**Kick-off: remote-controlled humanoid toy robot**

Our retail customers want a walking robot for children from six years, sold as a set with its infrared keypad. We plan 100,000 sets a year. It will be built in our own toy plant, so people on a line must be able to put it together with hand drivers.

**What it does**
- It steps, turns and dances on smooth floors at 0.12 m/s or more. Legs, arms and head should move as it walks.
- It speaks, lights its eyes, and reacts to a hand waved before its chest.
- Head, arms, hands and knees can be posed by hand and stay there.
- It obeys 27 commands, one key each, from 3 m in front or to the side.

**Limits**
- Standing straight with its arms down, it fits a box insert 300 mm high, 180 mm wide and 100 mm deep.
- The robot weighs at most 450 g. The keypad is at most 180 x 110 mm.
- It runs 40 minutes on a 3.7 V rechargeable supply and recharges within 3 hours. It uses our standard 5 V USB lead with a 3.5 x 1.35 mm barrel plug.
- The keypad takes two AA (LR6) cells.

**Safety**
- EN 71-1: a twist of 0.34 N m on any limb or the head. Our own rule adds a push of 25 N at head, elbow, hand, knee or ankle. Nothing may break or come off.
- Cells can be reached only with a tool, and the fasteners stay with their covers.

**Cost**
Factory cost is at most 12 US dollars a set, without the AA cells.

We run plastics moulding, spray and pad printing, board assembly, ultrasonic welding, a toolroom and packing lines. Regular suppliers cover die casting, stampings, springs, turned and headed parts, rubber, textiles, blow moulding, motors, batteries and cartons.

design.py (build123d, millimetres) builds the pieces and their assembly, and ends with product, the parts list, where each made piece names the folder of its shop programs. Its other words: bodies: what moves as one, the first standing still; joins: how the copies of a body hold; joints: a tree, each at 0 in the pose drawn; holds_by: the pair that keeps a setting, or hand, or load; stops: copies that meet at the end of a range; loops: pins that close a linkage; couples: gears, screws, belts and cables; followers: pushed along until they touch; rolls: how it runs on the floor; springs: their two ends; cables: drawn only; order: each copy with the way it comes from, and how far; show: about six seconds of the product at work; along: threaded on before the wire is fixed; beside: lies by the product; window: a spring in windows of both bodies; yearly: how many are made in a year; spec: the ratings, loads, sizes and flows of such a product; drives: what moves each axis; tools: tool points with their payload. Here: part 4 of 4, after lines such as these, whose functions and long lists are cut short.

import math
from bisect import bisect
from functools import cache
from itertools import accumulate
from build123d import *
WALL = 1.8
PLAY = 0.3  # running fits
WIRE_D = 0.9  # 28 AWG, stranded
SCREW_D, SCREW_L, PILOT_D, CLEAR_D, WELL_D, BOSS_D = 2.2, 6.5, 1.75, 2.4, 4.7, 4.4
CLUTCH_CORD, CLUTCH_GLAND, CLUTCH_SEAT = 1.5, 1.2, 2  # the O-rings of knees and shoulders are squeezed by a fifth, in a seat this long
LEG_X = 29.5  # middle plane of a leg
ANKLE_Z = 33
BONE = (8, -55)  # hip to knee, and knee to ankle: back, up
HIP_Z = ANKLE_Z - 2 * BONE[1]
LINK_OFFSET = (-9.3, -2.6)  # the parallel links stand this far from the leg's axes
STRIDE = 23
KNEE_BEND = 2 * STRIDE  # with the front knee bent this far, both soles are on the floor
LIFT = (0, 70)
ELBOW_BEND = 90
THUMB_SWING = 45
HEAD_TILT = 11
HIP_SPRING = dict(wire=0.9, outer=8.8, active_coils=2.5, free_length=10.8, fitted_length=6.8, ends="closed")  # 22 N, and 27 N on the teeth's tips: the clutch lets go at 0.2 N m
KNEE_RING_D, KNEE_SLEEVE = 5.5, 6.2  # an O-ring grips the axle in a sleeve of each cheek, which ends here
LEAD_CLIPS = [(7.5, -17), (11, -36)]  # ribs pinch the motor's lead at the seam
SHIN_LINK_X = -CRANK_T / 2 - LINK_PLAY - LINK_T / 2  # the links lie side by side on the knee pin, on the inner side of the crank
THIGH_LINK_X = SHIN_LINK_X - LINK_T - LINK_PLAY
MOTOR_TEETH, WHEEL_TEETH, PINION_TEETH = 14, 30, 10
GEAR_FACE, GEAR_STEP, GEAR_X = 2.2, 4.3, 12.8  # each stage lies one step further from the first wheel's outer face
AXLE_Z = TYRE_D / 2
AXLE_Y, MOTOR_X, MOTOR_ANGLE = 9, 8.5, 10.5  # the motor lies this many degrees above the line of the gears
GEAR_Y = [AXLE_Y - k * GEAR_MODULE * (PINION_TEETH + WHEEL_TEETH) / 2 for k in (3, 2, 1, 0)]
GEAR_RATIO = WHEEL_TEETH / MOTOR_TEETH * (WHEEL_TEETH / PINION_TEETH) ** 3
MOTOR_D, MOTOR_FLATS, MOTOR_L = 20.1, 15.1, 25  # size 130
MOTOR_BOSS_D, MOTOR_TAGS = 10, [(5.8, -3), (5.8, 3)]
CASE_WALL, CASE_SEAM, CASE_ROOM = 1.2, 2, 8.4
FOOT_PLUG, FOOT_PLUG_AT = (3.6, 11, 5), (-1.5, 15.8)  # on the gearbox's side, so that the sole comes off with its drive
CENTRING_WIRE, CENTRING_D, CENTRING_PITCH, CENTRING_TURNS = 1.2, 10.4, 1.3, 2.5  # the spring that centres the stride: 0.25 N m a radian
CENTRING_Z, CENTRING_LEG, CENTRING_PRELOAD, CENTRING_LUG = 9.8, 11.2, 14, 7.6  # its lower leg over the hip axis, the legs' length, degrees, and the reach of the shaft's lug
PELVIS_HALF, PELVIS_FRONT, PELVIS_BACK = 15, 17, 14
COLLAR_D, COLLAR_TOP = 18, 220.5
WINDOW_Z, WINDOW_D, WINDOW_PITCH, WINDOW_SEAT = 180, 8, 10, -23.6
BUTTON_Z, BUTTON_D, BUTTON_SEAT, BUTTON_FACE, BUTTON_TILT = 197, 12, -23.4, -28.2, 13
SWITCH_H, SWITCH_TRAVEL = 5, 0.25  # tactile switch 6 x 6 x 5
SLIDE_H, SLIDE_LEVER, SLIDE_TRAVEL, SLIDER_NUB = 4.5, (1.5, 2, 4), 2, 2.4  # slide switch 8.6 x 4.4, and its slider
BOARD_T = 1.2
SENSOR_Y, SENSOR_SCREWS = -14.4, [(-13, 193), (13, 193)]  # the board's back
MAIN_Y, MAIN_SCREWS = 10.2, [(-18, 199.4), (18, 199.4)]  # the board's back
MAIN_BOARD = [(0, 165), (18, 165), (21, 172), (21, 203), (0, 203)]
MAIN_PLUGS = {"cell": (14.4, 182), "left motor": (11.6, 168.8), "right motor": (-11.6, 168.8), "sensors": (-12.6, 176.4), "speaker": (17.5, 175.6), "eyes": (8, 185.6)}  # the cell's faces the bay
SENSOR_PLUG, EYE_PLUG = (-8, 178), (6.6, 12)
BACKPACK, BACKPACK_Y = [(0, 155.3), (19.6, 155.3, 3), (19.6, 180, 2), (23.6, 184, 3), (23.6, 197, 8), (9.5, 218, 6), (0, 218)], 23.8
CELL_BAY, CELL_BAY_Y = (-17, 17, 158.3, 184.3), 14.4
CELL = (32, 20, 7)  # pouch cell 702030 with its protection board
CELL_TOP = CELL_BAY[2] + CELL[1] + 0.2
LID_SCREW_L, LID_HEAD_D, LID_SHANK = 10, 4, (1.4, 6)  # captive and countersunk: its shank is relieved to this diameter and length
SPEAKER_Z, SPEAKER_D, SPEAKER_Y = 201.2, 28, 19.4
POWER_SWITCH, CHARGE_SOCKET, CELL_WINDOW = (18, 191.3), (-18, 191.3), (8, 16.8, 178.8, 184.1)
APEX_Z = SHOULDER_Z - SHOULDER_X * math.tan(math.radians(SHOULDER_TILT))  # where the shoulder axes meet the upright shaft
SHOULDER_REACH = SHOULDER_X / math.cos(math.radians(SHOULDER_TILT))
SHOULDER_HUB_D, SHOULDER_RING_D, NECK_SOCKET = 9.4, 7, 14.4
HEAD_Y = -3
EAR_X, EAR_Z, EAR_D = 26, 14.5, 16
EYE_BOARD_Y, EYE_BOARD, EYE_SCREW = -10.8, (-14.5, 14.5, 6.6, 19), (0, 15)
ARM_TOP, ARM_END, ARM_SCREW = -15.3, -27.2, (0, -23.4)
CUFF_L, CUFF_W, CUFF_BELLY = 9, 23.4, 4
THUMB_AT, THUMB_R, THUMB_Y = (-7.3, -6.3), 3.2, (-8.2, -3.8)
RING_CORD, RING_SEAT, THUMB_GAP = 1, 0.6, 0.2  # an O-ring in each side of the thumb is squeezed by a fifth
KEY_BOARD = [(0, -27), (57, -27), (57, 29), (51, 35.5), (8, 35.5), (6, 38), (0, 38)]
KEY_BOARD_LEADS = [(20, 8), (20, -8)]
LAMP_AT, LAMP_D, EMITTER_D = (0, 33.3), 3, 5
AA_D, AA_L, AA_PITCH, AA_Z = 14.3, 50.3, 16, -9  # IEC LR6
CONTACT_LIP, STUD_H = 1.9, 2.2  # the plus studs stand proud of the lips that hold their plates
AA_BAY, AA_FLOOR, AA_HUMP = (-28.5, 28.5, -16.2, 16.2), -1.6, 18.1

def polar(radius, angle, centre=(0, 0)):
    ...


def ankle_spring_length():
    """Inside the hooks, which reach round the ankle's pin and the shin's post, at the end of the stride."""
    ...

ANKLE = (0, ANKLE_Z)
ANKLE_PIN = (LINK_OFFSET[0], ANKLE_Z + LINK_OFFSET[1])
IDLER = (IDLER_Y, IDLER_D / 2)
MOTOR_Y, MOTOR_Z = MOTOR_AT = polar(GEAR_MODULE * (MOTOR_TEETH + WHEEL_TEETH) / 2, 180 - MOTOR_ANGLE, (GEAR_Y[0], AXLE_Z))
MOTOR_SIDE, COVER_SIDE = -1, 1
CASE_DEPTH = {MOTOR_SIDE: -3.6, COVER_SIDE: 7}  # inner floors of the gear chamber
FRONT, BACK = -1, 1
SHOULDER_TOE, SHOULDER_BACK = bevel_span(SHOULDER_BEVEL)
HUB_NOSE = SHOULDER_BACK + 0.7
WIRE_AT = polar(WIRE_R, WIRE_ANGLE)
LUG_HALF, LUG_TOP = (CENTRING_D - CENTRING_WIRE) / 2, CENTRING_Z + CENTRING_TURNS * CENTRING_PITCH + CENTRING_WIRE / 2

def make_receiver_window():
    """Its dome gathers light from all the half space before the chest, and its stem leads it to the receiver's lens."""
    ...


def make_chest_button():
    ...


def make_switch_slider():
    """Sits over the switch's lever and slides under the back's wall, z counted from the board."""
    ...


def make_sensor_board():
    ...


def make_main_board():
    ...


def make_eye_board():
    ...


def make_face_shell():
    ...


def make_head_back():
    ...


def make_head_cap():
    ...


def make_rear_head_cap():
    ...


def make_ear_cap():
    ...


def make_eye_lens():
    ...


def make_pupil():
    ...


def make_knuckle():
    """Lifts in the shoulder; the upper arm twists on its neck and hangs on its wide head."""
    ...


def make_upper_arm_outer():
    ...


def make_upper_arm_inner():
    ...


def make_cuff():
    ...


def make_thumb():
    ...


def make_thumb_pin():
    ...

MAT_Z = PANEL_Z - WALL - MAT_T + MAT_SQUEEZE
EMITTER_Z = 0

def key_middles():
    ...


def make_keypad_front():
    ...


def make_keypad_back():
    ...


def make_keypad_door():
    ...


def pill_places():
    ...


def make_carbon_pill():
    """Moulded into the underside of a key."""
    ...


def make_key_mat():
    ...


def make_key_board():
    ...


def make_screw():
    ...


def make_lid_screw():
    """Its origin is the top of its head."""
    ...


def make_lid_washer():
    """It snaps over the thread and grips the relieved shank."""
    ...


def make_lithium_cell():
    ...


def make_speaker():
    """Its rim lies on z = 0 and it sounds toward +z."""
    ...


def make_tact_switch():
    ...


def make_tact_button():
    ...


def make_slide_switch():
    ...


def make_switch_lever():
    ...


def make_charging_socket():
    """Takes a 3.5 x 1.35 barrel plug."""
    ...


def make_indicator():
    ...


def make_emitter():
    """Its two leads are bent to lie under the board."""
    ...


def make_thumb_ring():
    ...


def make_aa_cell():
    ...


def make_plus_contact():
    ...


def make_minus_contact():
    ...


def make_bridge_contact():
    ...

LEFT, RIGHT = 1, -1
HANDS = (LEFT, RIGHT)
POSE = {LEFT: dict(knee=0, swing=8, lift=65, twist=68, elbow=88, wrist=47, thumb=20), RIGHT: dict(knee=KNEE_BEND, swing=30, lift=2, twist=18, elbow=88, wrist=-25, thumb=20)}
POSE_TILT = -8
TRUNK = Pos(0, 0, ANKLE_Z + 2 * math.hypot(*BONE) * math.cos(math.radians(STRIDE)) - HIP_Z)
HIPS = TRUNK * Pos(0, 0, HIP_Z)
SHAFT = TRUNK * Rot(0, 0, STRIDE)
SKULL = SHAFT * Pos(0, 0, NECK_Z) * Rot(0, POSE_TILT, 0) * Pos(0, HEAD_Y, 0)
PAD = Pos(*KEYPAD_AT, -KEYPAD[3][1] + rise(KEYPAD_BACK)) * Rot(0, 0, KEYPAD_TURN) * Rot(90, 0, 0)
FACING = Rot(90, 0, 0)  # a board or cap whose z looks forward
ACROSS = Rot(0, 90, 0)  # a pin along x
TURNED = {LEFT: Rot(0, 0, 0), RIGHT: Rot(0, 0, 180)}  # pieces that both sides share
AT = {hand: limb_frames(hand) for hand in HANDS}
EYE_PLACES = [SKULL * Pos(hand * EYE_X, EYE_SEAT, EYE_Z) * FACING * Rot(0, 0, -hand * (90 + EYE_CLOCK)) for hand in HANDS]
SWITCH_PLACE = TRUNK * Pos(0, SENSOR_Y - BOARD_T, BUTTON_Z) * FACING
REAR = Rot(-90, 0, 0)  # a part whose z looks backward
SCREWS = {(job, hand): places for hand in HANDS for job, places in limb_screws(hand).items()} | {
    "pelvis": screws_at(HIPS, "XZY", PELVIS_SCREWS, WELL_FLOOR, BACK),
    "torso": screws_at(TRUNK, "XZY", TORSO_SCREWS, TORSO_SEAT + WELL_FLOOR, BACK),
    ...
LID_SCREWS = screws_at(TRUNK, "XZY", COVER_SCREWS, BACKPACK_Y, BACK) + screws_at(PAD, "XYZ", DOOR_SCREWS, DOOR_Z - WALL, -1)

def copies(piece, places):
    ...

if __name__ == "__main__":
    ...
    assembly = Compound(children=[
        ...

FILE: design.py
        TRUNK * Pos(0, WINDOW_SEAT, WINDOW_Z) * FACING * make_receiver_window(),  # Receiver window-1
        TRUNK * Pos(0, BUTTON_SEAT, BUTTON_Z) * FACING * make_chest_button(),  # Chest button-1
        SWITCH_PLACE * make_tact_switch(),  # Tact switch-1
        SWITCH_PLACE * make_tact_button(),  # Tact button-1
        TRUNK * Pos(0, SENSOR_Y, 0) * FACING * make_sensor_board(),  # Sensor board-1
        TRUNK * Pos(0, MAIN_Y, 0) * FACING * make_main_board(),  # Main board-1
        TRUNK * Pos(POWER_SWITCH[0], MAIN_Y, POWER_SWITCH[1]) * REAR * make_slide_switch(),  # Slide switch-1
        TRUNK * Pos(POWER_SWITCH[0], MAIN_Y, POWER_SWITCH[1]) * REAR * make_switch_lever(),  # Switch lever-1
        TRUNK * Pos(POWER_SWITCH[0], MAIN_Y, POWER_SWITCH[1] - SLIDE_TRAVEL / 2) * REAR * make_switch_slider(),  # Switch slider-1
        TRUNK * Pos(CHARGE_SOCKET[0], MAIN_Y, CHARGE_SOCKET[1]) * REAR * make_charging_socket(),  # Charging socket-1
        TRUNK * Pos(0, SPEAKER_Y, SPEAKER_Z) * REAR * make_speaker(),  # Speaker-1
        TRUNK * Pos(0, CELL_BAY_Y, CELL_TOP - CELL[1] / 2) * REAR * make_lithium_cell(),  # Lithium cell-1
        SKULL * make_face_shell(),  # Face shell-1
        SKULL * make_head_back(),  # Head back-1
        SKULL * make_head_cap(),  # Head cap-1
        SKULL * make_rear_head_cap(),  # Rear head cap-1
        SKULL * Pos(0, EYE_BOARD_Y, 0) * FACING * make_eye_board(),  # Eye board-1
        *copies(make_ear_cap(), [SKULL * Pos(hand * (EAR_X - WALL - 0.2), 0, EAR_Z) * Rot(0, hand * 90, 0) for hand in HANDS]),  # Ear cap
        *copies(make_eye_lens(), EYE_PLACES),  # Eye lens
        *copies(make_pupil(), [place * Pos(0, 0, -1) for place in EYE_PLACES]),  # Pupil
        *copies(make_knuckle(), [AT[hand]["knuckle"] for hand in HANDS]),  # Knuckle
        *copies(make_upper_arm_outer(), [AT[hand]["upper arm"] * TURNED[hand] for hand in HANDS]),  # Upper arm outer
        *copies(make_upper_arm_inner(), [AT[hand]["upper arm"] * TURNED[hand] for hand in HANDS]),  # Upper arm inner
        *copies(make_cuff(), [AT[hand]["cuff"] for hand in HANDS]),  # Cuff
        *copies(make_thumb(), [AT[hand]["thumb"] * TURNED[hand] for hand in HANDS]),  # Thumb
        *copies(make_thumb_pin(), [AT[hand]["hand"] * Pos(hand * THUMB_AT[0], 0, THUMB_AT[1]) * FACING for hand in HANDS]),  # Thumb pin
        *copies(make_thumb_ring(), [AT[hand]["thumb"] * Pos(0, s * (THUMB_Y[1] - THUMB_Y[0] + THUMB_GAP - RING_SEAT) / 2, 0) * FACING for hand in HANDS for s in (FRONT, BACK)]),  # Thumb ring
        PAD * make_keypad_front(),  # Keypad front-1
        PAD * make_keypad_back(),  # Keypad back-1
        PAD * make_keypad_door(),  # Keypad door-1
        PAD * make_key_mat(),  # Key mat-1
        *copies(make_carbon_pill(), [PAD * place for place in pill_places()]),  # Carbon pill
        PAD * Pos(0, 0, MAT_Z - BOARD_T) * make_key_board(),  # Key board-1
        PAD * Pos(*LAMP_AT, MAT_Z) * make_indicator(),  # Indicator-1
        PAD * Pos(0, KEY_BOARD[-1][1] + 0.3, EMITTER_Z) * Rot(0, 0, 180) * FACING * make_emitter(),  # Emitter-1
        PAD * Pos(AA_BAY[1], AA_PITCH / 2, AA_Z) * Rot(0, -90, 0) * make_plus_contact(),  # Plus contact-1
        PAD * Pos(AA_BAY[1], -AA_PITCH / 2, AA_Z) * Rot(0, -90, 0) * make_minus_contact(),  # Minus contact-1
        PAD * Pos(AA_BAY[0], 0, AA_Z) * ACROSS * make_bridge_contact(),  # Bridge contact-1
        *copies(make_aa_cell(), [PAD * Pos(s * (AA_BAY[1] - STUD_H - AA_L), s * AA_PITCH / 2, AA_Z) * Rot(0, s * 90, 0) for s in (1, -1)]),  # AA cell
        *copies(make_screw(), [place for places in SCREWS.values() for place in places]),  # Screw
        *copies(make_lid_screw(), LID_SCREWS),  # Lid screw
        *copies(make_lid_washer(), [place * Pos(0, 0, -WALL) for place in LID_SCREWS]),  # Lid washer
    ])

# ---------------------------------------------------------------- the product
WHITE, BLUE, BLACK = "white plastic", "#1478c8 paint", "black plastic"
ACETAL, STEEL = "acetal (POM)", "cold-heading steel C10C"
SIDE = {LEFT: "left", RIGHT: "right"}
NUMBER = {LEFT: 1, RIGHT: 2}
X, Y, Z = (1, 0, 0), (0, 1, 0), (0, 0, 1)


def made(material, finish, *names):
    return {name: {"folder": name.lower().replace(" ", "_"), "material": material, "finish": finish} for name in names}


def handed(*names):
    return [f"{side} {name}" for name in names for side in ("Left", "Right")]


def bought(what, material, finish, grams, **more):
    return {"bought": what, "material": material, "finish": finish, "grams": grams, **more}


def self_cutting(z0, z1):
    return [{"male": True, "d": SCREW_D, "pitch": -0.8, "from": [0, 0, z0], "to": [0, 0, z1]}]


def spot(frame, *at):
    return [round(v, 3) for v in (frame * Pos(*at or (0, 0, 0))).position]


def way(frame, direction, sign=1):
    return [round(sign * v, 6) for v in (frame * Pos(direction)).position - frame.position]


def screws(*jobs):
    first = dict(zip(SCREWS, accumulate(map(len, SCREWS.values()), initial=1)))
    return [f"Screw-{first[job] + k}" for job in jobs for k in range(len(SCREWS[job]))]


def namer(hand):
    """Copies of one side: its own mirrored pieces, and the k-th of those that each side has "count" of."""
    return (lambda name: f"{SIDE[hand].title()} {name}-1"), (lambda name, k=0, count=1: f"{name}-{(NUMBER[hand] - 1) * count + k + 1}")


def hinge(name, on, moves, frame, axis, at=(0, 0, 0), **more):
    return {"name": name, "type": "hinge", "on": on, "moves": moves, "at": spot(frame, *at), "axis": way(frame, axis), **more}


def put(what, frame=TRUNK, direction=None, sign=1, travel=40):
    step = {"put": [what] if isinstance(what, str) else what}
    return step | {"from": way(frame, direction, sign), "travel": travel} if direction else step


def drive_in(job):
    return put(screws(job), SCREWS[job][0], Z)


def group(name, *steps):
    return {"group": name, "steps": list(steps)}


def limb_bodies(hand):
    own, one = namer(hand)
    bodies = {"foot": [own("foot outer"), own("foot inner"), own("sole"), *map(one, ("Gearbox case", "Gearbox cover", "Motor", "Foot plug", "Idler pin", "Ankle pin")), *(one("Gear pin", k, 3) for k in range(3)),
                       *screws(*((job, hand) for job in ("toe", "sole", "gearbox", "lugs")))],
              "motor": [one("Motor shaft"), one("Motor pinion")], **{f"gear {k + 1}": [one("Compound gear", k, 3)] for k in range(3)},
              "wheels": [one("Drive axle"), one("Output gear"), *(one(name, k, 2) for name in ("Wheel", "Tyre") for k in range(2))], "idler": [one("Idler")],
              "shin": [own("shin outer"), own("shin inner"), own("calf insert"), one("Ankle spring"), *(one("Knee ring", k, 2) for k in range(2)), *screws(("shin", hand))],
              "thigh": [own("thigh outer"), own("thigh inner"), own("thigh insert"), one("Hip hub"), one("Hip screw"), one("Hip spring"), *screws(("thigh", hand), ("knee", hand))],
              "crank": [one("Knee crank"), one("Knee pin")], "thigh link": [one("Leg link", 0, 2)], "shin link": [one("Leg link", 1, 2)],
              "shoulder gear": [one("Shoulder gear")], "shoulder": [one("Shoulder hub"), one("Shoulder ring"), own("shoulder front"), own("shoulder back"), own("shoulder pad"), *screws(("shoulder", hand))],
              "knuckle": [one("Knuckle")], "upper arm": [one("Upper arm outer"), one("Upper arm inner"), *screws(("upper arm", hand))],
              "forearm": [own("forearm outer"), own("forearm inner"), one("Cuff"), *screws(("forearm", hand))],
              "hand": [own("hand"), own("palm"), one("Thumb pin"), *screws(("hand", hand))], "thumb": [one("Thumb"), *(one("Thumb ring", k, 2) for k in range(2))]}
    return {f"{SIDE[hand]} {name}": held for name, held in bodies.items()}

def limb_joints(hand):
    (own, one), at, pose, side = namer(hand), AT[hand], POSE[hand], SIDE[hand]
    name = lambda link: link if link == "torso" else f"{side} {link}"
    joint = lambda title, on, moves, *rest, **more: hinge(name(title), name(on), name(moves), *rest, **more)
    leg = lambda title, upper, lower, frame, axis, **more: joint(title, upper, lower, frame, axis, **more) if hand == RIGHT else joint(title, lower, upper, frame, [-v for v in axis], **more)
    span = lambda title, low, high: [low - pose[title], high - pose[title]]
    straight = {name("elbow"): -pose["elbow"]}
    forward, ahead, behind = (-1, 0, 0), [0, 2 * STRIDE], [-2 * STRIDE, 0]
    return [
        leg("ankle", "shin", "foot", at["foot"], forward, at=(0, *ANKLE), range=behind),
        leg("knee", "thigh", "shin", at["shin"], X, range=span("knee", 0, KNEE_BEND), holds_by=[one("Knee ring", 0, 2), own("thigh outer")], lifted=True,
            **({"after": {"right knee": -KNEE_BEND, "left hip": 2 * STRIDE}} if hand == LEFT else {})),
        # the two foot drives set the stride through the floor, against the centring spring between the upright shaft's lug and the pelvis's posts
        leg("hip", "torso", "thigh", at["thigh"], forward, at=(hand * (PELVIS_HALF - LEG_X), 0, 0),
            **({"range": ahead, "after": {"right knee": -KNEE_BEND}, "holds_by": ["Upright shaft-1", "Pelvis front-1"]} if hand == LEFT else {"range": behind})),
        joint("knee crank", "thigh", "crank", at["shin"], X, range=ahead if hand == LEFT else behind),
        joint("thigh link", "crank", "thigh link", at["knee pin"], X, range=behind if hand == LEFT else ahead),
        joint("shin link", "crank", "shin link", at["knee pin"], X, range=behind),
        joint("wheels", "foot", "wheels", at["foot"], X, at=(0, GEAR_Y[3], AXLE_Z)),
        *(joint(f"gear {k + 1}", "foot", f"gear {k + 1}", at["foot"], X, at=(GEAR_X - k * GEAR_STEP - 2, GEAR_Y[k], AXLE_Z)) for k in range(3)),
        joint("motor", "foot", "motor", at["foot"], X, at=(MOTOR_X, *MOTOR_AT)),
        joint("idler", "foot", "idler", at["foot"], X, at=(0, *IDLER)),
        joint("arm sway", "torso", "shoulder gear", at["shoulder gear"], Z, at=(0, 0, SHOULDER_BACK), range=ahead),
        joint("shoulder swing", "shoulder gear", "shoulder", at["shoulder"], forward, at=(hand * (HUB_NOSE + CLUTCH_SEAT - SHOULDER_REACH), 0, 0), holds_by=[one("Shoulder ring"), one("Shoulder gear")],
              after={**straight, name("shoulder lift"): LIFT[1] / 2 - pose["lift"]}),
        joint("shoulder lift", "shoulder", "knuckle", at["shoulder"], (0, -hand, 0), range=span("lift", *LIFT), holds_by=[own("shoulder back"), one("Knuckle")]),
        # twist and wrist: screws across a seam that stands open by SLIT draw the two shells onto the neck
        joint("arm twist", "knuckle", "upper arm", at["knuckle"], (0, 0, hand), at=(0, 0, ARM_TOP), holds_by=[one("Upper arm inner"), one("Knuckle")], after=straight),
        joint("elbow", "upper arm", "forearm", at["forearm"], forward, range=span("elbow", 0, ELBOW_BEND), holds_by=[own("forearm inner"), one("Upper arm inner")]),
        joint("wrist", "forearm", "hand", at["cuff"], (0, 0, hand), at=(0, 0, CUFF_L), holds_by=[own("forearm inner"), own("hand")]),
        joint("thumb", "hand", "thumb", at["thumb"], (0, hand, 0), range=span("thumb", 0, THUMB_SWING), holds_by=[one("Thumb ring", 0, 2), own("palm")])]


def limb_stops(hand):
    (own, one), pose = namer(hand), POSE[hand]
    ends = (*(("knee", "knee", (0, KNEE_BEND), own(f"thigh {half}"), own(f"shin {half}")) for half in ("outer", "inner")), ("shoulder lift", "lift", LIFT, one("Knuckle"), own("shoulder front")),
            ("elbow", "elbow", (0, ELBOW_BEND), one("Upper arm outer"), own("forearm outer")), ("thumb", "thumb", (0, THUMB_SWING), one("Thumb"), own("palm")))
    return [{"joint": f"{SIDE[hand]} {joint}", "at": end - pose[angle], "between": [a, b]} for joint, angle, both, a, b in ends for end in both]


def limb_couples(hand):
    one, side = namer(hand)[1], SIDE[hand]
    joints = [f"{side} {name}" for name in ("wheels", "gear 3", "gear 2", "gear 1", "motor")]
    gears = [one("Output gear"), *(one("Compound gear", k, 3) for k in (2, 1, 0)), one("Motor pinion")]
    return [*({"follows": joints[k + 1], "drive": joints[k], "ratio": -WHEEL_TEETH / (MOTOR_TEETH if k == 3 else PINION_TEETH), "between": [gears[k + 1], gears[k]]} for k in range(4)),
            {"follows": f"{side} arm sway", "drive": "neck turn", "ratio": -1, "between": [one("Shoulder gear"), "Neck-1"]}]


def limb_joins(hand):
    own, one = namer(hand)
    return [[one("Motor pinion"), one("Motor shaft"), "press"], [one("Output gear"), one("Drive axle"), "press"], [one("Knee pin"), one("Knee crank"), "press"], *([one("Gear pin", k, 3), one("Gearbox case"), "press"] for k in range(3)),
            *([one("Wheel", k, 2), other, "press"] for k in range(2) for other in (one("Drive axle"), one("Tyre", k, 2))),
            [one("Thumb pin"), own("palm"), "press"], [one("Foot plug"), one("Gearbox case"), "glue"], [own("thigh insert"), own("thigh outer"), "glue"],
            [own("calf insert"), own("shin outer"), "glue"], [own("shoulder pad"), own("shoulder front"), "glue"], [one("Cuff"), own("forearm outer"), "glue"],
            [one("Ear cap"), "Face shell-1", "glue"], [one("Eye lens"), "Face shell-1", "glue"], [one("Pupil"), one("Eye lens"), "glue"]]


def limb_springs(hand):
    one, at, side = namer(hand)[1], AT[hand], SIDE[hand]
    return [{"copy": one("Hip spring"), "from": [f"{side} thigh", spot(at["hip spring"])], "to": [f"{side} thigh", spot(at["hip spring"], 0, 0, HIP_SPRING["fitted_length"])]},
            {"copy": one("Ankle spring"), "from": [f"{side} foot", spot(at["ankle spring"])], "to": [f"{side} shin", spot(at["ankle spring"], 0, 0, ankle_spring_length())]}]


def leg_steps(hand):
    """Up to the knee. The motor's lead is laid in the open shin, and plugged in before the sole goes on."""
    (own, one), at, side = namer(hand), AT[hand], SIDE[hand]
    foot = at["foot"]
    return [
        group(f"{side} motor", put([one("Motor"), one("Motor shaft")]), put(one("Motor pinion"), foot, X)),
        group(f"{side} axle", put(one("Drive axle")), put(one("Output gear"), foot, X)),
        *(group(f"{side} wheel {k + 1}", put(one("Wheel", k, 2)), put(one("Tyre", k, 2), foot, X, s)) for k, s in enumerate(HANDS)),
        group(f"{side} gearbox", put(one("Gearbox case")), put(f"@{side} motor", foot, X), put(f"@{side} axle", foot, X), put([one("Gear pin", k, 3) for k in range(3)], foot, X),
              *(put(one("Compound gear", k, 3), foot, X) for k in (2, 1, 0)), put(one("Gearbox cover"), foot, X), drive_in(("gearbox", hand)),
              *(put(f"@{side} wheel {k + 1}", foot, X, s) for k, s in enumerate(HANDS))),
        group(f"{side} sole", put(own("sole")), put(f"@{side} gearbox", foot, Z), drive_in(("lugs", hand)), put(one("Foot plug"), foot, Z)),
        group(f"{side} links", put(one("Knee pin")), *(put(one("Leg link", k, 2), foot, X, hand) for k in range(2)), put(one("Knee crank"), foot, X, hand)),
        group(f"{side} leg", put(own("shin outer")), put(own("calf insert"), foot, X, hand), put([one("Knee ring", 0, 2), one("Ankle spring")], foot, X, -hand), put(f"@{side} links", foot, X, -hand),
              put(one("Ankle pin"), foot, X, -hand, 50), put(one("Knee ring", 1, 2), foot, X, -hand), put(own("shin inner"), foot, X, -hand), drive_in(("shin", hand)),
              put(own("foot outer"), foot, X, hand), put(one("Idler pin"), foot, X, -hand), put(one("Idler"), foot, X, -hand), put(own("foot inner"), foot, X, -hand), drive_in(("toe", hand)),
              put(f"@{side} sole", foot, Z, -1), drive_in(("sole", hand)))]


def arm_steps(hand):
    (own, one), at, side = namer(hand), AT[hand], SIDE[hand]
    return [
        group(f"{side} thumb", put(one("Thumb")), *(put(one("Thumb ring", k, 2), at["thumb"], Y, s) for k, s in enumerate((FRONT, BACK)))),
        group(f"{side} hand", put(own("palm")), put(f"@{side} thumb", at["thumb"], Z, -1), put(one("Thumb pin"), at["hand"], Y, -1), put(own("hand"), at["hand"], X, hand), drive_in(("hand", hand)), put(one("Cuff"), at["hand"], Z)),
        group(f"{side} upper arm", put(one("Upper arm outer")), put(one("Knuckle"), at["upper arm"], X, -hand), put(one("Upper arm inner"), at["upper arm"], X, -hand), drive_in(("upper arm", hand))),
        group(f"{side} arm", put(own("forearm outer")), *(put(f"@{side} {link}", at["forearm"], X, -hand) for link in ("upper arm", "hand")), put(own("forearm inner"), at["forearm"], X, -hand), drive_in(("forearm", hand)),
              put(own("shoulder front"), at["shoulder"], Y, -1), put(own("shoulder pad"), at["shoulder"], Y, -1)),
        group(f"{side} shoulder hub", put(one("Shoulder hub")), *(put(one(name), at["shoulder hub"], Z, -1) for name in ("Shoulder ring", "Shoulder gear")))]


def fit_leg(hand):
    """The link's eye goes on the hip rod in the open thigh, and the lead's plug through the thigh's slot into the open pelvis."""
    own, one = namer(hand)
    sideways = lambda what: put(what, TRUNK, X, hand, 60)
    return [sideways(own("thigh inner")), sideways(f"@{SIDE[hand]} leg"), sideways(own("thigh outer")), drive_in(("thigh", hand)), drive_in(("knee", hand)),
            *map(sideways, (one("Hip spring"), one("Hip screw"), own("thigh insert")))]


def fit_arm(hand):
    shoulder = AT[hand]["shoulder"]
    return [put(f"@{SIDE[hand]} arm", shoulder, Y, -1), put(namer(hand)[0]("shoulder back"), shoulder, Y), drive_in(("shoulder", hand))]


WINDOW_COPIES = ["Sensor window-1", "Sensor window-2", "Receiver window-1"]
PILL_COPIES = [f"Carbon pill-{k + 1}" for k in range(len(key_middles()))]
COVER_SWING = {"turn": {"at": spot(TRUNK, 0, BACKPACK_Y, CELL_BAY[2] + 0.1), "axis": X, "angle": -8}, "path": [[0, 0.3, 2.2], [0, 30, 0]]}
BODY_STEPS = [
    group("sensor board", put("Sensor board-1"), put(["Tact switch-1", "Tact button-1"], TRUNK, Y, -1)),
    group("chest", put("Chest-1"), put("Chest band-1", TRUNK, Y, -1), put([*WINDOW_COPIES, "Chest button-1"], TRUNK, Y), put("Light baffle-1", TRUNK, Y), put("@sensor board", TRUNK, Y), drive_in("sensor board")),
    group("main board", put("Main board-1"), put(["Slide switch-1", "Switch lever-1"], TRUNK, Y), put("Switch slider-1", TRUNK, Y), put("Charging socket-1", TRUNK, Y)),
    group("back", put("Back-1"), put("Speaker-1", TRUNK, Y, -1), put("@main board", TRUNK, Y, -1), drive_in("main board")),
    group("face", put("Face shell-1"), *(put([f"{name}-1", f"{name}-2"], SKULL, Y) for name in ("Eye lens", "Pupil")), put("Eye board-1", SKULL, Y), drive_in("eye board"), put(["Ear cap-1", "Ear cap-2"], SKULL, Y),
          put("Head cap-1", SKULL, Y, -1)),
    group("head back", put("Head back-1"), put("Rear head cap-1", SKULL, Y)),
    group("robot", put("Upright shaft-1"), put("Waist gear-1", TRUNK, Z, -1), put("Centring spring-1", TRUNK, Z, 1, 70), put("Spider-1", TRUNK, Z), put("Neck-1", TRUNK, Z),
          put("Hip axle-1", TRUNK, X), *(put(f"Hip hub-{NUMBER[hand]}", TRUNK, X, hand) for hand in HANDS),
          put("Pelvis front-1", TRUNK, Y, -1), put("Hip rod-1", TRUNK, X, 1, 70), *fit_leg(LEFT), *fit_leg(RIGHT), put("Pelvis back-1", TRUNK, Y), drive_in("pelvis"),
          *(put(f"@{SIDE[hand]} shoulder hub", AT[hand]["shoulder hub"], Z) for hand in HANDS), put("@chest", TRUNK, Y, -1), put("@back", TRUNK, Y), drive_in("torso"),
          put(["Lithium cell-1", "Lid washer-1", "Lid washer-2"], TRUNK, Y), put("Battery cover-1") | COVER_SWING, put(["Lid screw-1", "Lid screw-2"], TRUNK, Y),
          put("@face", SKULL, Y, -1), put("@head back", SKULL, Y), drive_in("head"), *fit_arm(LEFT), *fit_arm(RIGHT)),
    group("key board", put("Key board-1"), put("Indicator-1", PAD, Z), put("Emitter-1", PAD, Z, -1)),
    group("key mat", put("Key mat-1"), put(PILL_COPIES, PAD, Z, -1)),
    group("keypad", put("Keypad front-1"), put("@key mat", PAD, Z, -1), put("@key board", PAD, Z, -1), put("Keypad back-1", PAD, Z, -1), drive_in("keypad"),
          put(["Plus contact-1", "Minus contact-1", "Bridge contact-1"], PAD, Z, -1), put(["AA cell-1", "AA cell-2", "Lid washer-3", "Lid washer-4"], PAD, Z, -1), put("Keypad door-1", PAD, Z, -1), put(["Lid screw-3", "Lid screw-4"], PAD, Z, -1))]
KEYPAD_COPIES = [*(f"{name}-1" for name in ("Keypad front", "Keypad back", "Keypad door", "Key mat", "Key board", "Indicator", "Emitter", "Plus contact", "Minus contact", "Bridge contact")), "AA cell-1", "AA cell-2",
                 *(f"Lid {name}-{k}" for name in ("screw", "washer") for k in (3, 4)), *PILL_COPIES, *screws("keypad")]
MOTOR = "small brushed DC motor 130, 3.7 V, 9500 rpm free, 0.65 A stalled, knurled shaft, with 100 nF across its terminals"
MOTOR_RPM, MOTOR_RATED, MOTOR_STALL, GEAR_EFFICIENCY = 8000, 0.0005, 0.002, 0.65  # under load; N m
SLIDE_SWITCH, TACT_SWITCH = "slide switch SPDT 8.6 x 4.4, 2 mm travel, lever 4 mm, 12 V 0.3 A", "surface-mount push switch, 6 mm square, 5 mm high, 1.6 N"

RED_WIRE, BLACK_WIRE = "#c01818 plastic", "black plastic"
POLES = ((0, RED_WIRE), (1, BLACK_WIRE))
MAIN_FACE, POWER_PLUG_H, SIGNAL_PLUG_H = MAIN_Y - BOARD_T, 6, 4.3
RIBBON_D, RIBBON_FOLDS = 0.6, (190.5, 165)  # 32 AWG


def cable(finish, *runs, d=WIRE_D):
    """runs: (body, frame, points). At each point the cable runs as on a circle through this point and its neighbours."""
    held = [(body, Vector(spot(frame, *at))) for body, frame, points in runs for at in points]
    chords = [(b - a) / (b - a).length ** 2 for (_, a), (_, b) in zip(held, held[1:])]
    heading = lambda k: (chords[max(k - 1, 0)] + chords[min(k, len(chords) - 1)]).normalized()
    return {"d": d, "finish": finish, "through": [[body, list(at), [round(v, 3) for v in heading(k)]] for k, (body, at) in enumerate(held)]}


def motor_leads(hand, pole, finish):
    """The leg's lead comes with both plugs on. It has a service loop in the torso and another in the foot, runs close to the axes of hip, knee and ankle, and is pinched in the shin's clips.
    A short pigtail joins the foot's plug to the motor.."""
    side, at, apart = SIDE[hand], AT[hand], (pole - 0.5) * WIRE_D
    (x, z), (notch_y, notch_z), (upper, lower) = MAIN_PLUGS[f"{side} motor"], WIRE_AT, LEAD_CLIPS
    loop = [(abs(x) + 2 * pole, MAIN_FACE - POWER_PLUG_H, z), (14.6 + apart, -0.4 + apart, z + 0.6), (18.6 + apart, -5.5, z + 5), *((18.6 + apart, *polar(3.8, angle, (-3.2, 185))) for angle in (180, 135, 90, 45, 0)),
            (18.6 + apart, 0.6, z + 2), (15.4 + apart, 1.6, z - 5.4), (9.4, 4 + apart, HIP_Z + 17.6)]
    hip = [(8.6, 5.6 + apart, 13), (11.2, 7.8 + apart, 6), (11.2, 7.8 + apart, -2), (11, 4.6 + apart, notch_z + 1.8), *((PELVIS_HALF + out, notch_y + apart, notch_z) for out in (-1.6, 1.4, 4.4))]
    thigh = [(-6.6, 6.4 + apart, -12), (-5, 10.4 + apart, -22), (-5 + apart, 8, -36), (-4 + apart, BONE[0] + 0.6, BONE[1] + 11)]
    clipped = lambda y, z: [(0, y + apart, z + up) for up in (1.8, 0, -1.8)]
    shin = [(-4 + apart, 5.2, 2.2), (-3.4 + apart, 5, -3), (-1, 5.2 + apart, -9.5), *clipped(*upper), (0, 4.6 + apart, -25.5), *clipped(*lower)]
    own = lambda points: [(hand * x, y, z) for x, y, z in points]
    plug_x, plug_y, plug_z = CASE_DEPTH[MOTOR_SIDE] - CASE_WALL - FOOT_PLUG[0] / 2, FOOT_PLUG_AT[0], FOOT_PLUG_AT[1] + 0.75 * (2 * pole - 1)
    foot = [(-6.4 + apart, -13.2, ANKLE_Z - 2), (-7 + apart, -10, 23.6), (-7.4 + apart, 0, 22.4), *((plug_x + apart, *polar(3.1, angle, (7.4, plug_z + 3.1))) for angle in (90, 45, 0, -45, -90)), (plug_x, plug_y + FOOT_PLUG[1] / 2, plug_z)]
    tag = (MOTOR_X - MOTOR_L - 2.4, MOTOR_Y + MOTOR_TAGS[pole][0] + 1, MOTOR_Z + MOTOR_TAGS[pole][1])
    return [cable(finish, ("torso", TRUNK, own(loop)), ("torso", HIPS, own(hip)), (f"{side} thigh", at["thigh"], own(thigh)),
                  (f"{side} shin", at["shin"], [*own(shin), (-4 + apart, 7, -43.5), (-6.4 + apart, -1.5, BONE[1] + 7)]), (f"{side} foot", at["foot"], foot)),
            cable(finish, (f"{side} foot", at["foot"], [(plug_x, plug_y - FOOT_PLUG[1] / 2, plug_z), (plug_x - 0.6, -10.6, plug_z), (-13, -15.6, plug_z), (tag[0] + 1, -21.4, (plug_z + tag[2]) / 2 + 1), tag]))]


def cell_lead(core, finish):
    """Plus, minus and the thermistor's core."""
    (x, z), apart = MAIN_PLUGS["cell"], core - 1
    return cable(finish, ("torso", TRUNK, [(x - 2 * core, MAIN_Y + POWER_PLUG_H, z), (x - 3 - 2 * core, 19.4 - apart / 2, z - 0.8 * apart), (0, 19.6 - apart, z + 0.8), (-3.4, 18.8 - apart, CELL_TOP + 2.9), (-4.8, 18.6 - apart, CELL_TOP)]))


def small_leads(pole, finish):
    """Speaker, eyes, with a service loop in the head, and the keypad's cells."""
    apart, edge = pole - 0.5, MAIN_BOARD[2][0] + 1.2
    (sound_x, sound_z), (eyes_x, eyes_z) = MAIN_PLUGS["speaker"], MAIN_PLUGS["eyes"]
    low, (pad_x, pad_y) = MAIN_FACE - SIGNAL_PLUG_H, KEY_BOARD_LEADS[pole]
    return [cable(finish, ("torso", TRUNK, [(sound_x - 0.5 + apart, low, sound_z), (sound_x + 0.3 + apart, low - 2.2, sound_z - 0.6), (edge - 1.4, low - 2.8, sound_z - 2 + pole), (edge + 0.8, low + 0.6, sound_z - 3 + pole), (edge - 0.2, MAIN_Y + 0.2, sound_z - 2.4 + pole),
                                            (sound_x + 0.5, MAIN_Y + 1.5, sound_z - 1 + pole), (10 + apart, MAIN_Y + 1.4, sound_z + 1.6 + pole), (6 + apart, MAIN_Y + 1.6, sound_z + 10), (5 + 3 * apart, SPEAKER_Y - 3.1, SPEAKER_Z - 7.5 + 2 * apart)])),
            cable(finish, ("torso", TRUNK, [(eyes_x + apart, low, eyes_z), (eyes_x + 2.6 + apart, 1.6, eyes_z + 3), (13 + apart, 5, APEX_Z - 4), (13 + apart, 7.5, APEX_Z + 3), (10.4 + apart, 7.4, 207), (4.6 + apart, 6.8, 212),
                                            (apart, 5.9, COLLAR_TOP - 3.4), (apart, 5.9, COLLAR_TOP + 0.6)]),
                  ("head", SKULL, [(2.6 + apart, 8, -4.4), (7 + apart, 8, 3), (11 + apart, 7, 16), (5, 5 + apart, 26), (-5, 3 + apart, 23), (-3, 1.5 + apart, 13), (EYE_PLUG[0] - 2, -1.4 + apart, EYE_PLUG[1] - 1),
                                   (EYE_PLUG[0] + apart, EYE_BOARD_Y + SIGNAL_PLUG_H, EYE_PLUG[1])])),
            cable(finish, ("left foot", PAD, [(AA_BAY[1] - 0.6, pad_y, AA_FLOOR - 2), (AA_BAY[1] - 1.6, pad_y, AA_FLOOR + 1), (pad_x + 4, pad_y, 1.2), (pad_x, pad_y, MAT_Z - BOARD_T - WIRE_D / 2)]))]


def sensor_lead(apart, finish):
    """One of the seven cores between main board and sensor board. It folds in an S, and lets the back stand 45 mm off the chest while it is plugged in.."""
    (x0, z0), (x1, z1), (top, bottom) = MAIN_PLUGS["sensors"], SENSOR_PLUG, RIBBON_FOLDS
    y0, y1 = MAIN_FACE - SIGNAL_PLUG_H, SENSOR_Y + SIGNAL_PLUG_H
    r = (y0 - y1) / 6  # of its four bends
    bend = lambda x, centre, *angles: [(x + apart, *polar(r, angle, centre)) for angle in angles]
    folds = [*bend(x0, (y0, z0 + r), -90, -135, -180), *bend(x0, (y0 - 2 * r, top - r), 0, 45, 90, 135, 180), *bend(x1, (y1 + 2 * r, bottom + r), 0, -45, -90, -135, -180), *bend(x1, (y1, z1 - r), 0, 45, 90)]
    return cable(finish, ("torso", TRUNK, folds), d=RIBBON_D)


def arms(hip=STRIDE, **angles):
    """Joint values that give the left and the right arm these angles from the straight stance, once the stride has swayed them."""
    joints = dict(swing="shoulder swing", lift="shoulder lift", twist="arm twist", elbow="elbow", wrist="wrist", thumb="thumb")
    return {f"{SIDE[hand]} {joints[name]}": angle - POSE[hand][name] + (hand * hip if name == "swing" else 0) for name, both in angles.items() for hand, angle in zip(HANDS, both)}


UPRIGHT = {"left hip": STRIDE, "left knee": 0, "right knee": -KNEE_BEND}
SHOW = [{"light": True, "seconds": 0.3},
        {"move": {**UPRIGHT, "head tilt": -POSE_TILT, **arms(swing=(5, 5), lift=(3, 3), twist=(0, 0), elbow=(25, 25), wrist=(0, 0))}, "seconds": 1},
        *({"move": {**UPRIGHT, "left hip": STRIDE + step, "roll": 35 * k}, "seconds": 0.55} for k, step in enumerate((14, -14, 14), 1)),
        {"move": {**UPRIGHT, "roll": 160, **arms(swing=(75, 75), thumb=(THUMB_SWING, THUMB_SWING))}, "seconds": 0.8},
        {"move": {**UPRIGHT, "left hip": 2 * STRIDE, "left knee": KNEE_BEND, "head tilt": -2 * POSE_TILT, **arms(2 * STRIDE, swing=(30, 8), lift=(2, 65), twist=(18, 68), elbow=(88, 88), wrist=(-25, 47), thumb=(0, 0))}, "seconds": 1},
        {"move": {**UPRIGHT, "roll": 80}, "seconds": 0.6},
        {"move": {"left hip": 0, "left knee": 0, "right knee": 0, "head tilt": 0, "roll": 0, **arms(0, **{name: (POSE[LEFT][name], POSE[RIGHT][name]) for name in POSE[LEFT] if name != "knee"})}, "seconds": 1}]

product = {
    "name": "Remote-controlled humanoid toy robot",
    "yearly": 100000,
    "pieces": {
        **made("ABS", WHITE, *handed("foot outer", "foot inner", "shin outer", "shin inner", "thigh outer", "thigh inner", "shoulder front", "shoulder back", "forearm outer", "forearm inner", "hand", "palm"),
               "Pelvis front", "Pelvis back", "Chest", "Back", "Battery cover", "Face shell", "Head back", "Upper arm outer", "Upper arm inner", "Thumb", "Wheel", "Keypad front", "Keypad back", "Keypad door"),
        **made("ABS", BLUE, *handed("sole", "calf insert", "thigh insert", "shoulder pad"), "Chest band", "Head cap", "Rear head cap", "Ear cap", "Cuff"),
        **made("ABS", BLACK, "Gearbox case", "Gearbox cover", "Spider", "Light baffle", "Pupil", "Switch slider"), **made("ABS", "grey plastic", "Chest button"),
        **made("PC", "#18141c plastic", "Sensor window", "Receiver window"), **made("PC", "#28a0e6 plastic", "Eye lens"),
        **made(ACETAL, WHITE, "Motor pinion", "Compound gear", "Output gear", "Idler", "Hip hub", "Waist gear", "Shoulder gear", "Shoulder hub", "Upright shaft", "Neck", "Knuckle"), **made(ACETAL, BLACK, "Knee crank"),
        **made("TPE", "black rubber", "Tyre"), **made("silicone", "#f0f0f0 plastic", "Key mat"),
        **made(STEEL, "zinc steel", "Drive axle", "Gear pin", "Idler pin", "Knee pin", "Thumb pin"), **made("bolt steel 23MnB4", "zinc steel", "Ankle pin", "Hip rod", "Hip axle"),
        **made("steel DC01", "zinc steel", "Leg link"), **made("spring steel", "steel", "Hip spring", "Ankle spring", "Centring spring"),
        **made("FR4", "green", "Main board", "Sensor board", "Eye board", "Key board"),
        "Screw": {"bought": "TAPPING 2.2x6.5"}, "AA cell": {"bought": "CELL AA"},
        "Thumb ring": {"bought": "ORING 2x1"}, "Knee ring": {"bought": f"ORING {KNEE_RING_D}x{CLUTCH_CORD}"}, "Shoulder ring": {"bought": f"ORING {SHOULDER_RING_D}x{CLUTCH_CORD}"},
        "Hip screw": bought("thread-forming screw 2.2 x 6.5 with an 8.5 mm washer head", "steel", "zinc steel", 0.65, threads=self_cutting(0, -SCREW_L)),
        "Lid screw": bought("captive countersunk thread-forming screw 2.2 x 10 with a relieved shank", "steel", "zinc steel", 0.2, threads=self_cutting(-LID_SHANK[1], -LID_SCREW_L)),
        "Lid washer": bought("push-on retaining washer for captive screws, nylon, 3.6 x 0.3", "pa6", WHITE, 0.003, flexible=True),
        "Carbon pill": bought("conductive carbon pill for keypads, 4 x 0.4, under 100 ohm", "conductive silicone rubber", "black rubber", 0.006),
        "Foot plug": bought("keyed two-pole wire-to-wire connector, 1.5 mm pitch, 1 A", "pa6", WHITE, 0.2),
        "Motor": bought(MOTOR, "steel", "zinc steel", 16.6), "Motor shaft": bought(MOTOR, "steel", "steel", 0.27),
        "Lithium cell": bought("lithium pouch cell 702030, 3.7 V, 0.4 Ah, 4 A, with protection board, thermistor and plug", "cell in aluminium foil", "aluminium", 8.5),
        "Speaker": bought("toy speaker with a mylar cone, 28 mm, 8 ohm, 0.5 W", "zinc steel", "zinc steel", 5.5),
        "Tact switch": bought(TACT_SWITCH, "pa6", BLACK, 0.25), "Tact button": bought(TACT_SWITCH, "pom", "grey plastic", 0.03),
        "Slide switch": bought(SLIDE_SWITCH, "zinc steel", "zinc steel", 0.4), "Switch lever": bought(SLIDE_SWITCH, "pom", BLACK, 0.06),
        "Charging socket": bought("upright DC barrel socket 3.5 x 1.35, 5 V 1 A", "pbt", BLACK, 0.7),
        "Indicator": bought("LED 3 mm red, 20 mA", "epoxy", "#8c1414 plastic", 0.05), "Emitter": bought("infrared LED 5 mm, 940 nm, 100 mA", "epoxy", "clear", 0.3),
        **{f"{kind} contact": bought(f"AA battery contact plate, {kind.lower()}", "nickel-plated spring steel", "nickel", grams, flexible=True) for kind, grams in (("Plus", 0.4), ("Minus", 0.6), ("Bridge", 1.1))}},
    "bodies": {
        **limb_bodies(LEFT), **limb_bodies(RIGHT),
        "torso": [*(f"{name}-1" for name in ("Pelvis front", "Pelvis back", "Hip rod", "Hip axle", "Centring spring", "Spider", "Chest", "Back", "Chest band", "Light baffle", "Battery cover", "Tact switch", "Sensor board", "Main board", "Slide switch", "Charging socket", "Speaker", "Lithium cell")),
                  *WINDOW_COPIES, *(f"Lid {name}-{k}" for name in ("screw", "washer") for k in (1, 2)), *screws("pelvis", "torso", "sensor board", "main board")],
        "upright shaft": ["Upright shaft-1", "Waist gear-1", "Neck-1"],
        "head": ["Face shell-1", "Head back-1", "Head cap-1", "Rear head cap-1", "Eye board-1", *(f"{name}-{k}" for name in ("Ear cap", "Eye lens", "Pupil") for k in (1, 2)), *screws("head", "eye board")],
        "chest button": ["Chest button-1"], "tact button": ["Tact button-1"], "power switch": ["Switch lever-1", "Switch slider-1"]},
    "joins": [*limb_joins(LEFT), *limb_joins(RIGHT), ["Waist gear-1", "Upright shaft-1", "press"], ["Neck-1", "Upright shaft-1", "press"], ["Hip rod-1", "Pelvis front-1", "press"],
              ["Chest band-1", "Chest-1", "glue"], ["Head cap-1", "Face shell-1", "glue"], ["Rear head cap-1", "Head back-1", "glue"], ["Speaker-1", "Back-1", "glue"],
              ["Lithium cell-1", "Back-1", "glue"], *([pill, "Key mat-1", "overmould"] for pill in PILL_COPIES), *([f"Lid washer-{k + 1}", f"Lid screw-{k + 1}", "clamp"] for k in range(len(LID_SCREWS))),
              ["Tact switch-1", "Sensor board-1", "solder"], ["Slide switch-1", "Main board-1", "solder"], ["Charging socket-1", "Main board-1", "solder"],
              ["Indicator-1", "Key board-1", "solder"], ["Emitter-1", "Key board-1", "solder"]],
    "joints": [*limb_joints(LEFT), hinge("neck turn", "torso", "upright shaft", SHAFT, Z, (0, 0, COLLAR_TOP - 1), range=[-2 * STRIDE, 0]), *limb_joints(RIGHT),
               hinge("head tilt", "upright shaft", "head", SKULL, Y, (0, -HEAD_Y, 0), range=[-HEAD_TILT - POSE_TILT, HEAD_TILT - POSE_TILT], holds_by=["Head back-1", "Neck-1"]),
               {"name": "chest button", "type": "slide", "on": "torso", "moves": "chest button", "at": spot(SWITCH_PLACE), "axis": Y, "range": [0, PLAY + SWITCH_TRAVEL], "holds_by": "hand"},
               {"name": "tact button", "type": "slide", "on": "torso", "moves": "tact button", "at": spot(SWITCH_PLACE), "axis": Y, "range": [0, SWITCH_TRAVEL], "holds_by": ["Tact switch-1", "Tact button-1"]},
               {"name": "power switch", "type": "slide", "on": "torso", "moves": "power switch", "at": spot(TRUNK, POWER_SWITCH[0], MAIN_Y + 4, POWER_SWITCH[1]), "axis": Z, "range": [0, SLIDE_TRAVEL], "holds_by": ["Slide switch-1", "Switch lever-1"]}],
    "stops": [*limb_stops(LEFT), *limb_stops(RIGHT), *({"joint": "left hip", "at": end, "between": ["Left thigh inner-1", "Hip rod-1"]} for end in (0, 2 * STRIDE)),
              *({"joint": "head tilt", "at": s * HEAD_TILT - POSE_TILT, "between": ["Head back-1", "Neck-1"]} for s in HANDS),
              {"joint": "chest button", "at": 0, "between": ["Chest button-1", "Chest-1"]}, *({"joint": "tact button", "at": end, "between": ["Tact button-1", "Tact switch-1"]} for end in (0, SWITCH_TRAVEL)),
              *({"joint": "power switch", "at": end, "between": ["Switch lever-1", "Slide switch-1"]} for end in (0, SLIDE_TRAVEL))],
    "springs": [*limb_springs(LEFT), *limb_springs(RIGHT),
                {"copy": "Centring spring-1", "window": True, "from": ["torso", spot(HIPS, -CENTRING_D / 2, -CENTRING_LEG, CENTRING_Z)],
                 "to": ["upright shaft", spot(SHAFT, CENTRING_D / 2, -CENTRING_LEG, HIP_Z + LUG_TOP - CENTRING_WIRE / 2)]}],
    "followers": [{"joint": "tact button", "between": ["Tact button-1", "Chest button-1"], "toward": -1}],
    "loops": [loop for hand in HANDS for loop in ({"between": [f"{SIDE[hand]} thigh link", "torso"], "at": spot(HIPS, hand * (LEG_X + THIGH_LINK_X), *LINK_OFFSET), "axis": X},
                                                  {"between": [f"{SIDE[hand]} shin link", f"{SIDE[hand]} foot"], "at": spot(AT[hand]["foot"], hand * SHIN_LINK_X, *ANKLE_PIN), "axis": X})],
    "couples": [{"follows": "neck turn", "drive": "left hip", "ratio": -1, "between": ["Waist gear-1", "Hip hub-1"]}, {"follows": "right hip", "drive": "neck turn", "ratio": 1, "between": ["Hip hub-2", "Waist gear-1"]},
                *limb_couples(LEFT), *limb_couples(RIGHT)],
    "drives": [{"joint": f"{SIDE[hand]} wheels", "by": [f"Motor-{NUMBER[hand]}", f"Motor shaft-{NUMBER[hand]}"], "rated": round(MOTOR_RATED * GEAR_RATIO * GEAR_EFFICIENCY, 3),
                "peak": round(MOTOR_STALL * GEAR_RATIO * GEAR_EFFICIENCY, 2), "speed": round(6 * MOTOR_RPM / GEAR_RATIO), "brake": False} for hand in HANDS],
    "tools": [{"on": f"{SIDE[hand].title()} hand-1", "at": spot(AT[hand]["hand"], 0, 0, -22), "payload_kg": 0.01} for hand in HANDS],
    "rolls": {"along": [0, -1, 0], "wheels": [wheel for hand in HANDS for wheel in ([f"{SIDE[hand]} wheels", f"Tyre-{2 * NUMBER[hand] - 1}", f"Tyre-{2 * NUMBER[hand]}"], [f"{SIDE[hand]} idler", f"Idler-{NUMBER[hand]}"])]},
    "beside": KEYPAD_COPIES,
    # Rails of the robot: the cell, 3.7 V, 4 A at most, feeds, through the transistor that the slide switch turns on, both motor bridges (1.5 A each, 2 A peak, from 2.7 V up;
    # a motor takes 0.25 A running, 0.65 A stalled and 1.1 A when reversed), the amplifier (0.2 A) and the eyes (30 mA). A regulator gives 3.3 V, 0.2 A, to controller, sound memory and sensors.
    # The socket takes 5 V from any USB lead; the charger U6 gives the cell 0.21 A up to 4.2 V, watches its thermistor, and leaves the socket dead when no lead is in.
    # Main board: BT1 cell (three cores), J2 and J3 motors (the two bridges of U2), J4 speaker (U3; two cores in a three-way plug), J5 eyes, J6 sensor board with the chest button (seven cores), J7 charging socket.
    "cables": [*(lead for hand in HANDS for pole in POLES for lead in motor_leads(hand, *pole)), *(lead for pole in POLES for lead in small_leads(*pole)),
               *(cell_lead(*core) for core in (*POLES, (2, "#e0c020 plastic"))),
               *(sensor_lead(k - 3, finish) for k, finish in enumerate((RED_WIRE, BLACK_WIRE, *["grey plastic"] * 5)))],
    "order": [*leg_steps(LEFT), *leg_steps(RIGHT), *arm_steps(LEFT), *arm_steps(RIGHT), *BODY_STEPS, put("@robot"), put("@keypad", TRUNK, Z)],
    "show": SHOW,
    "spec": {"grams": 380, "volts": 3.7, "run_hours": 0.67},
}
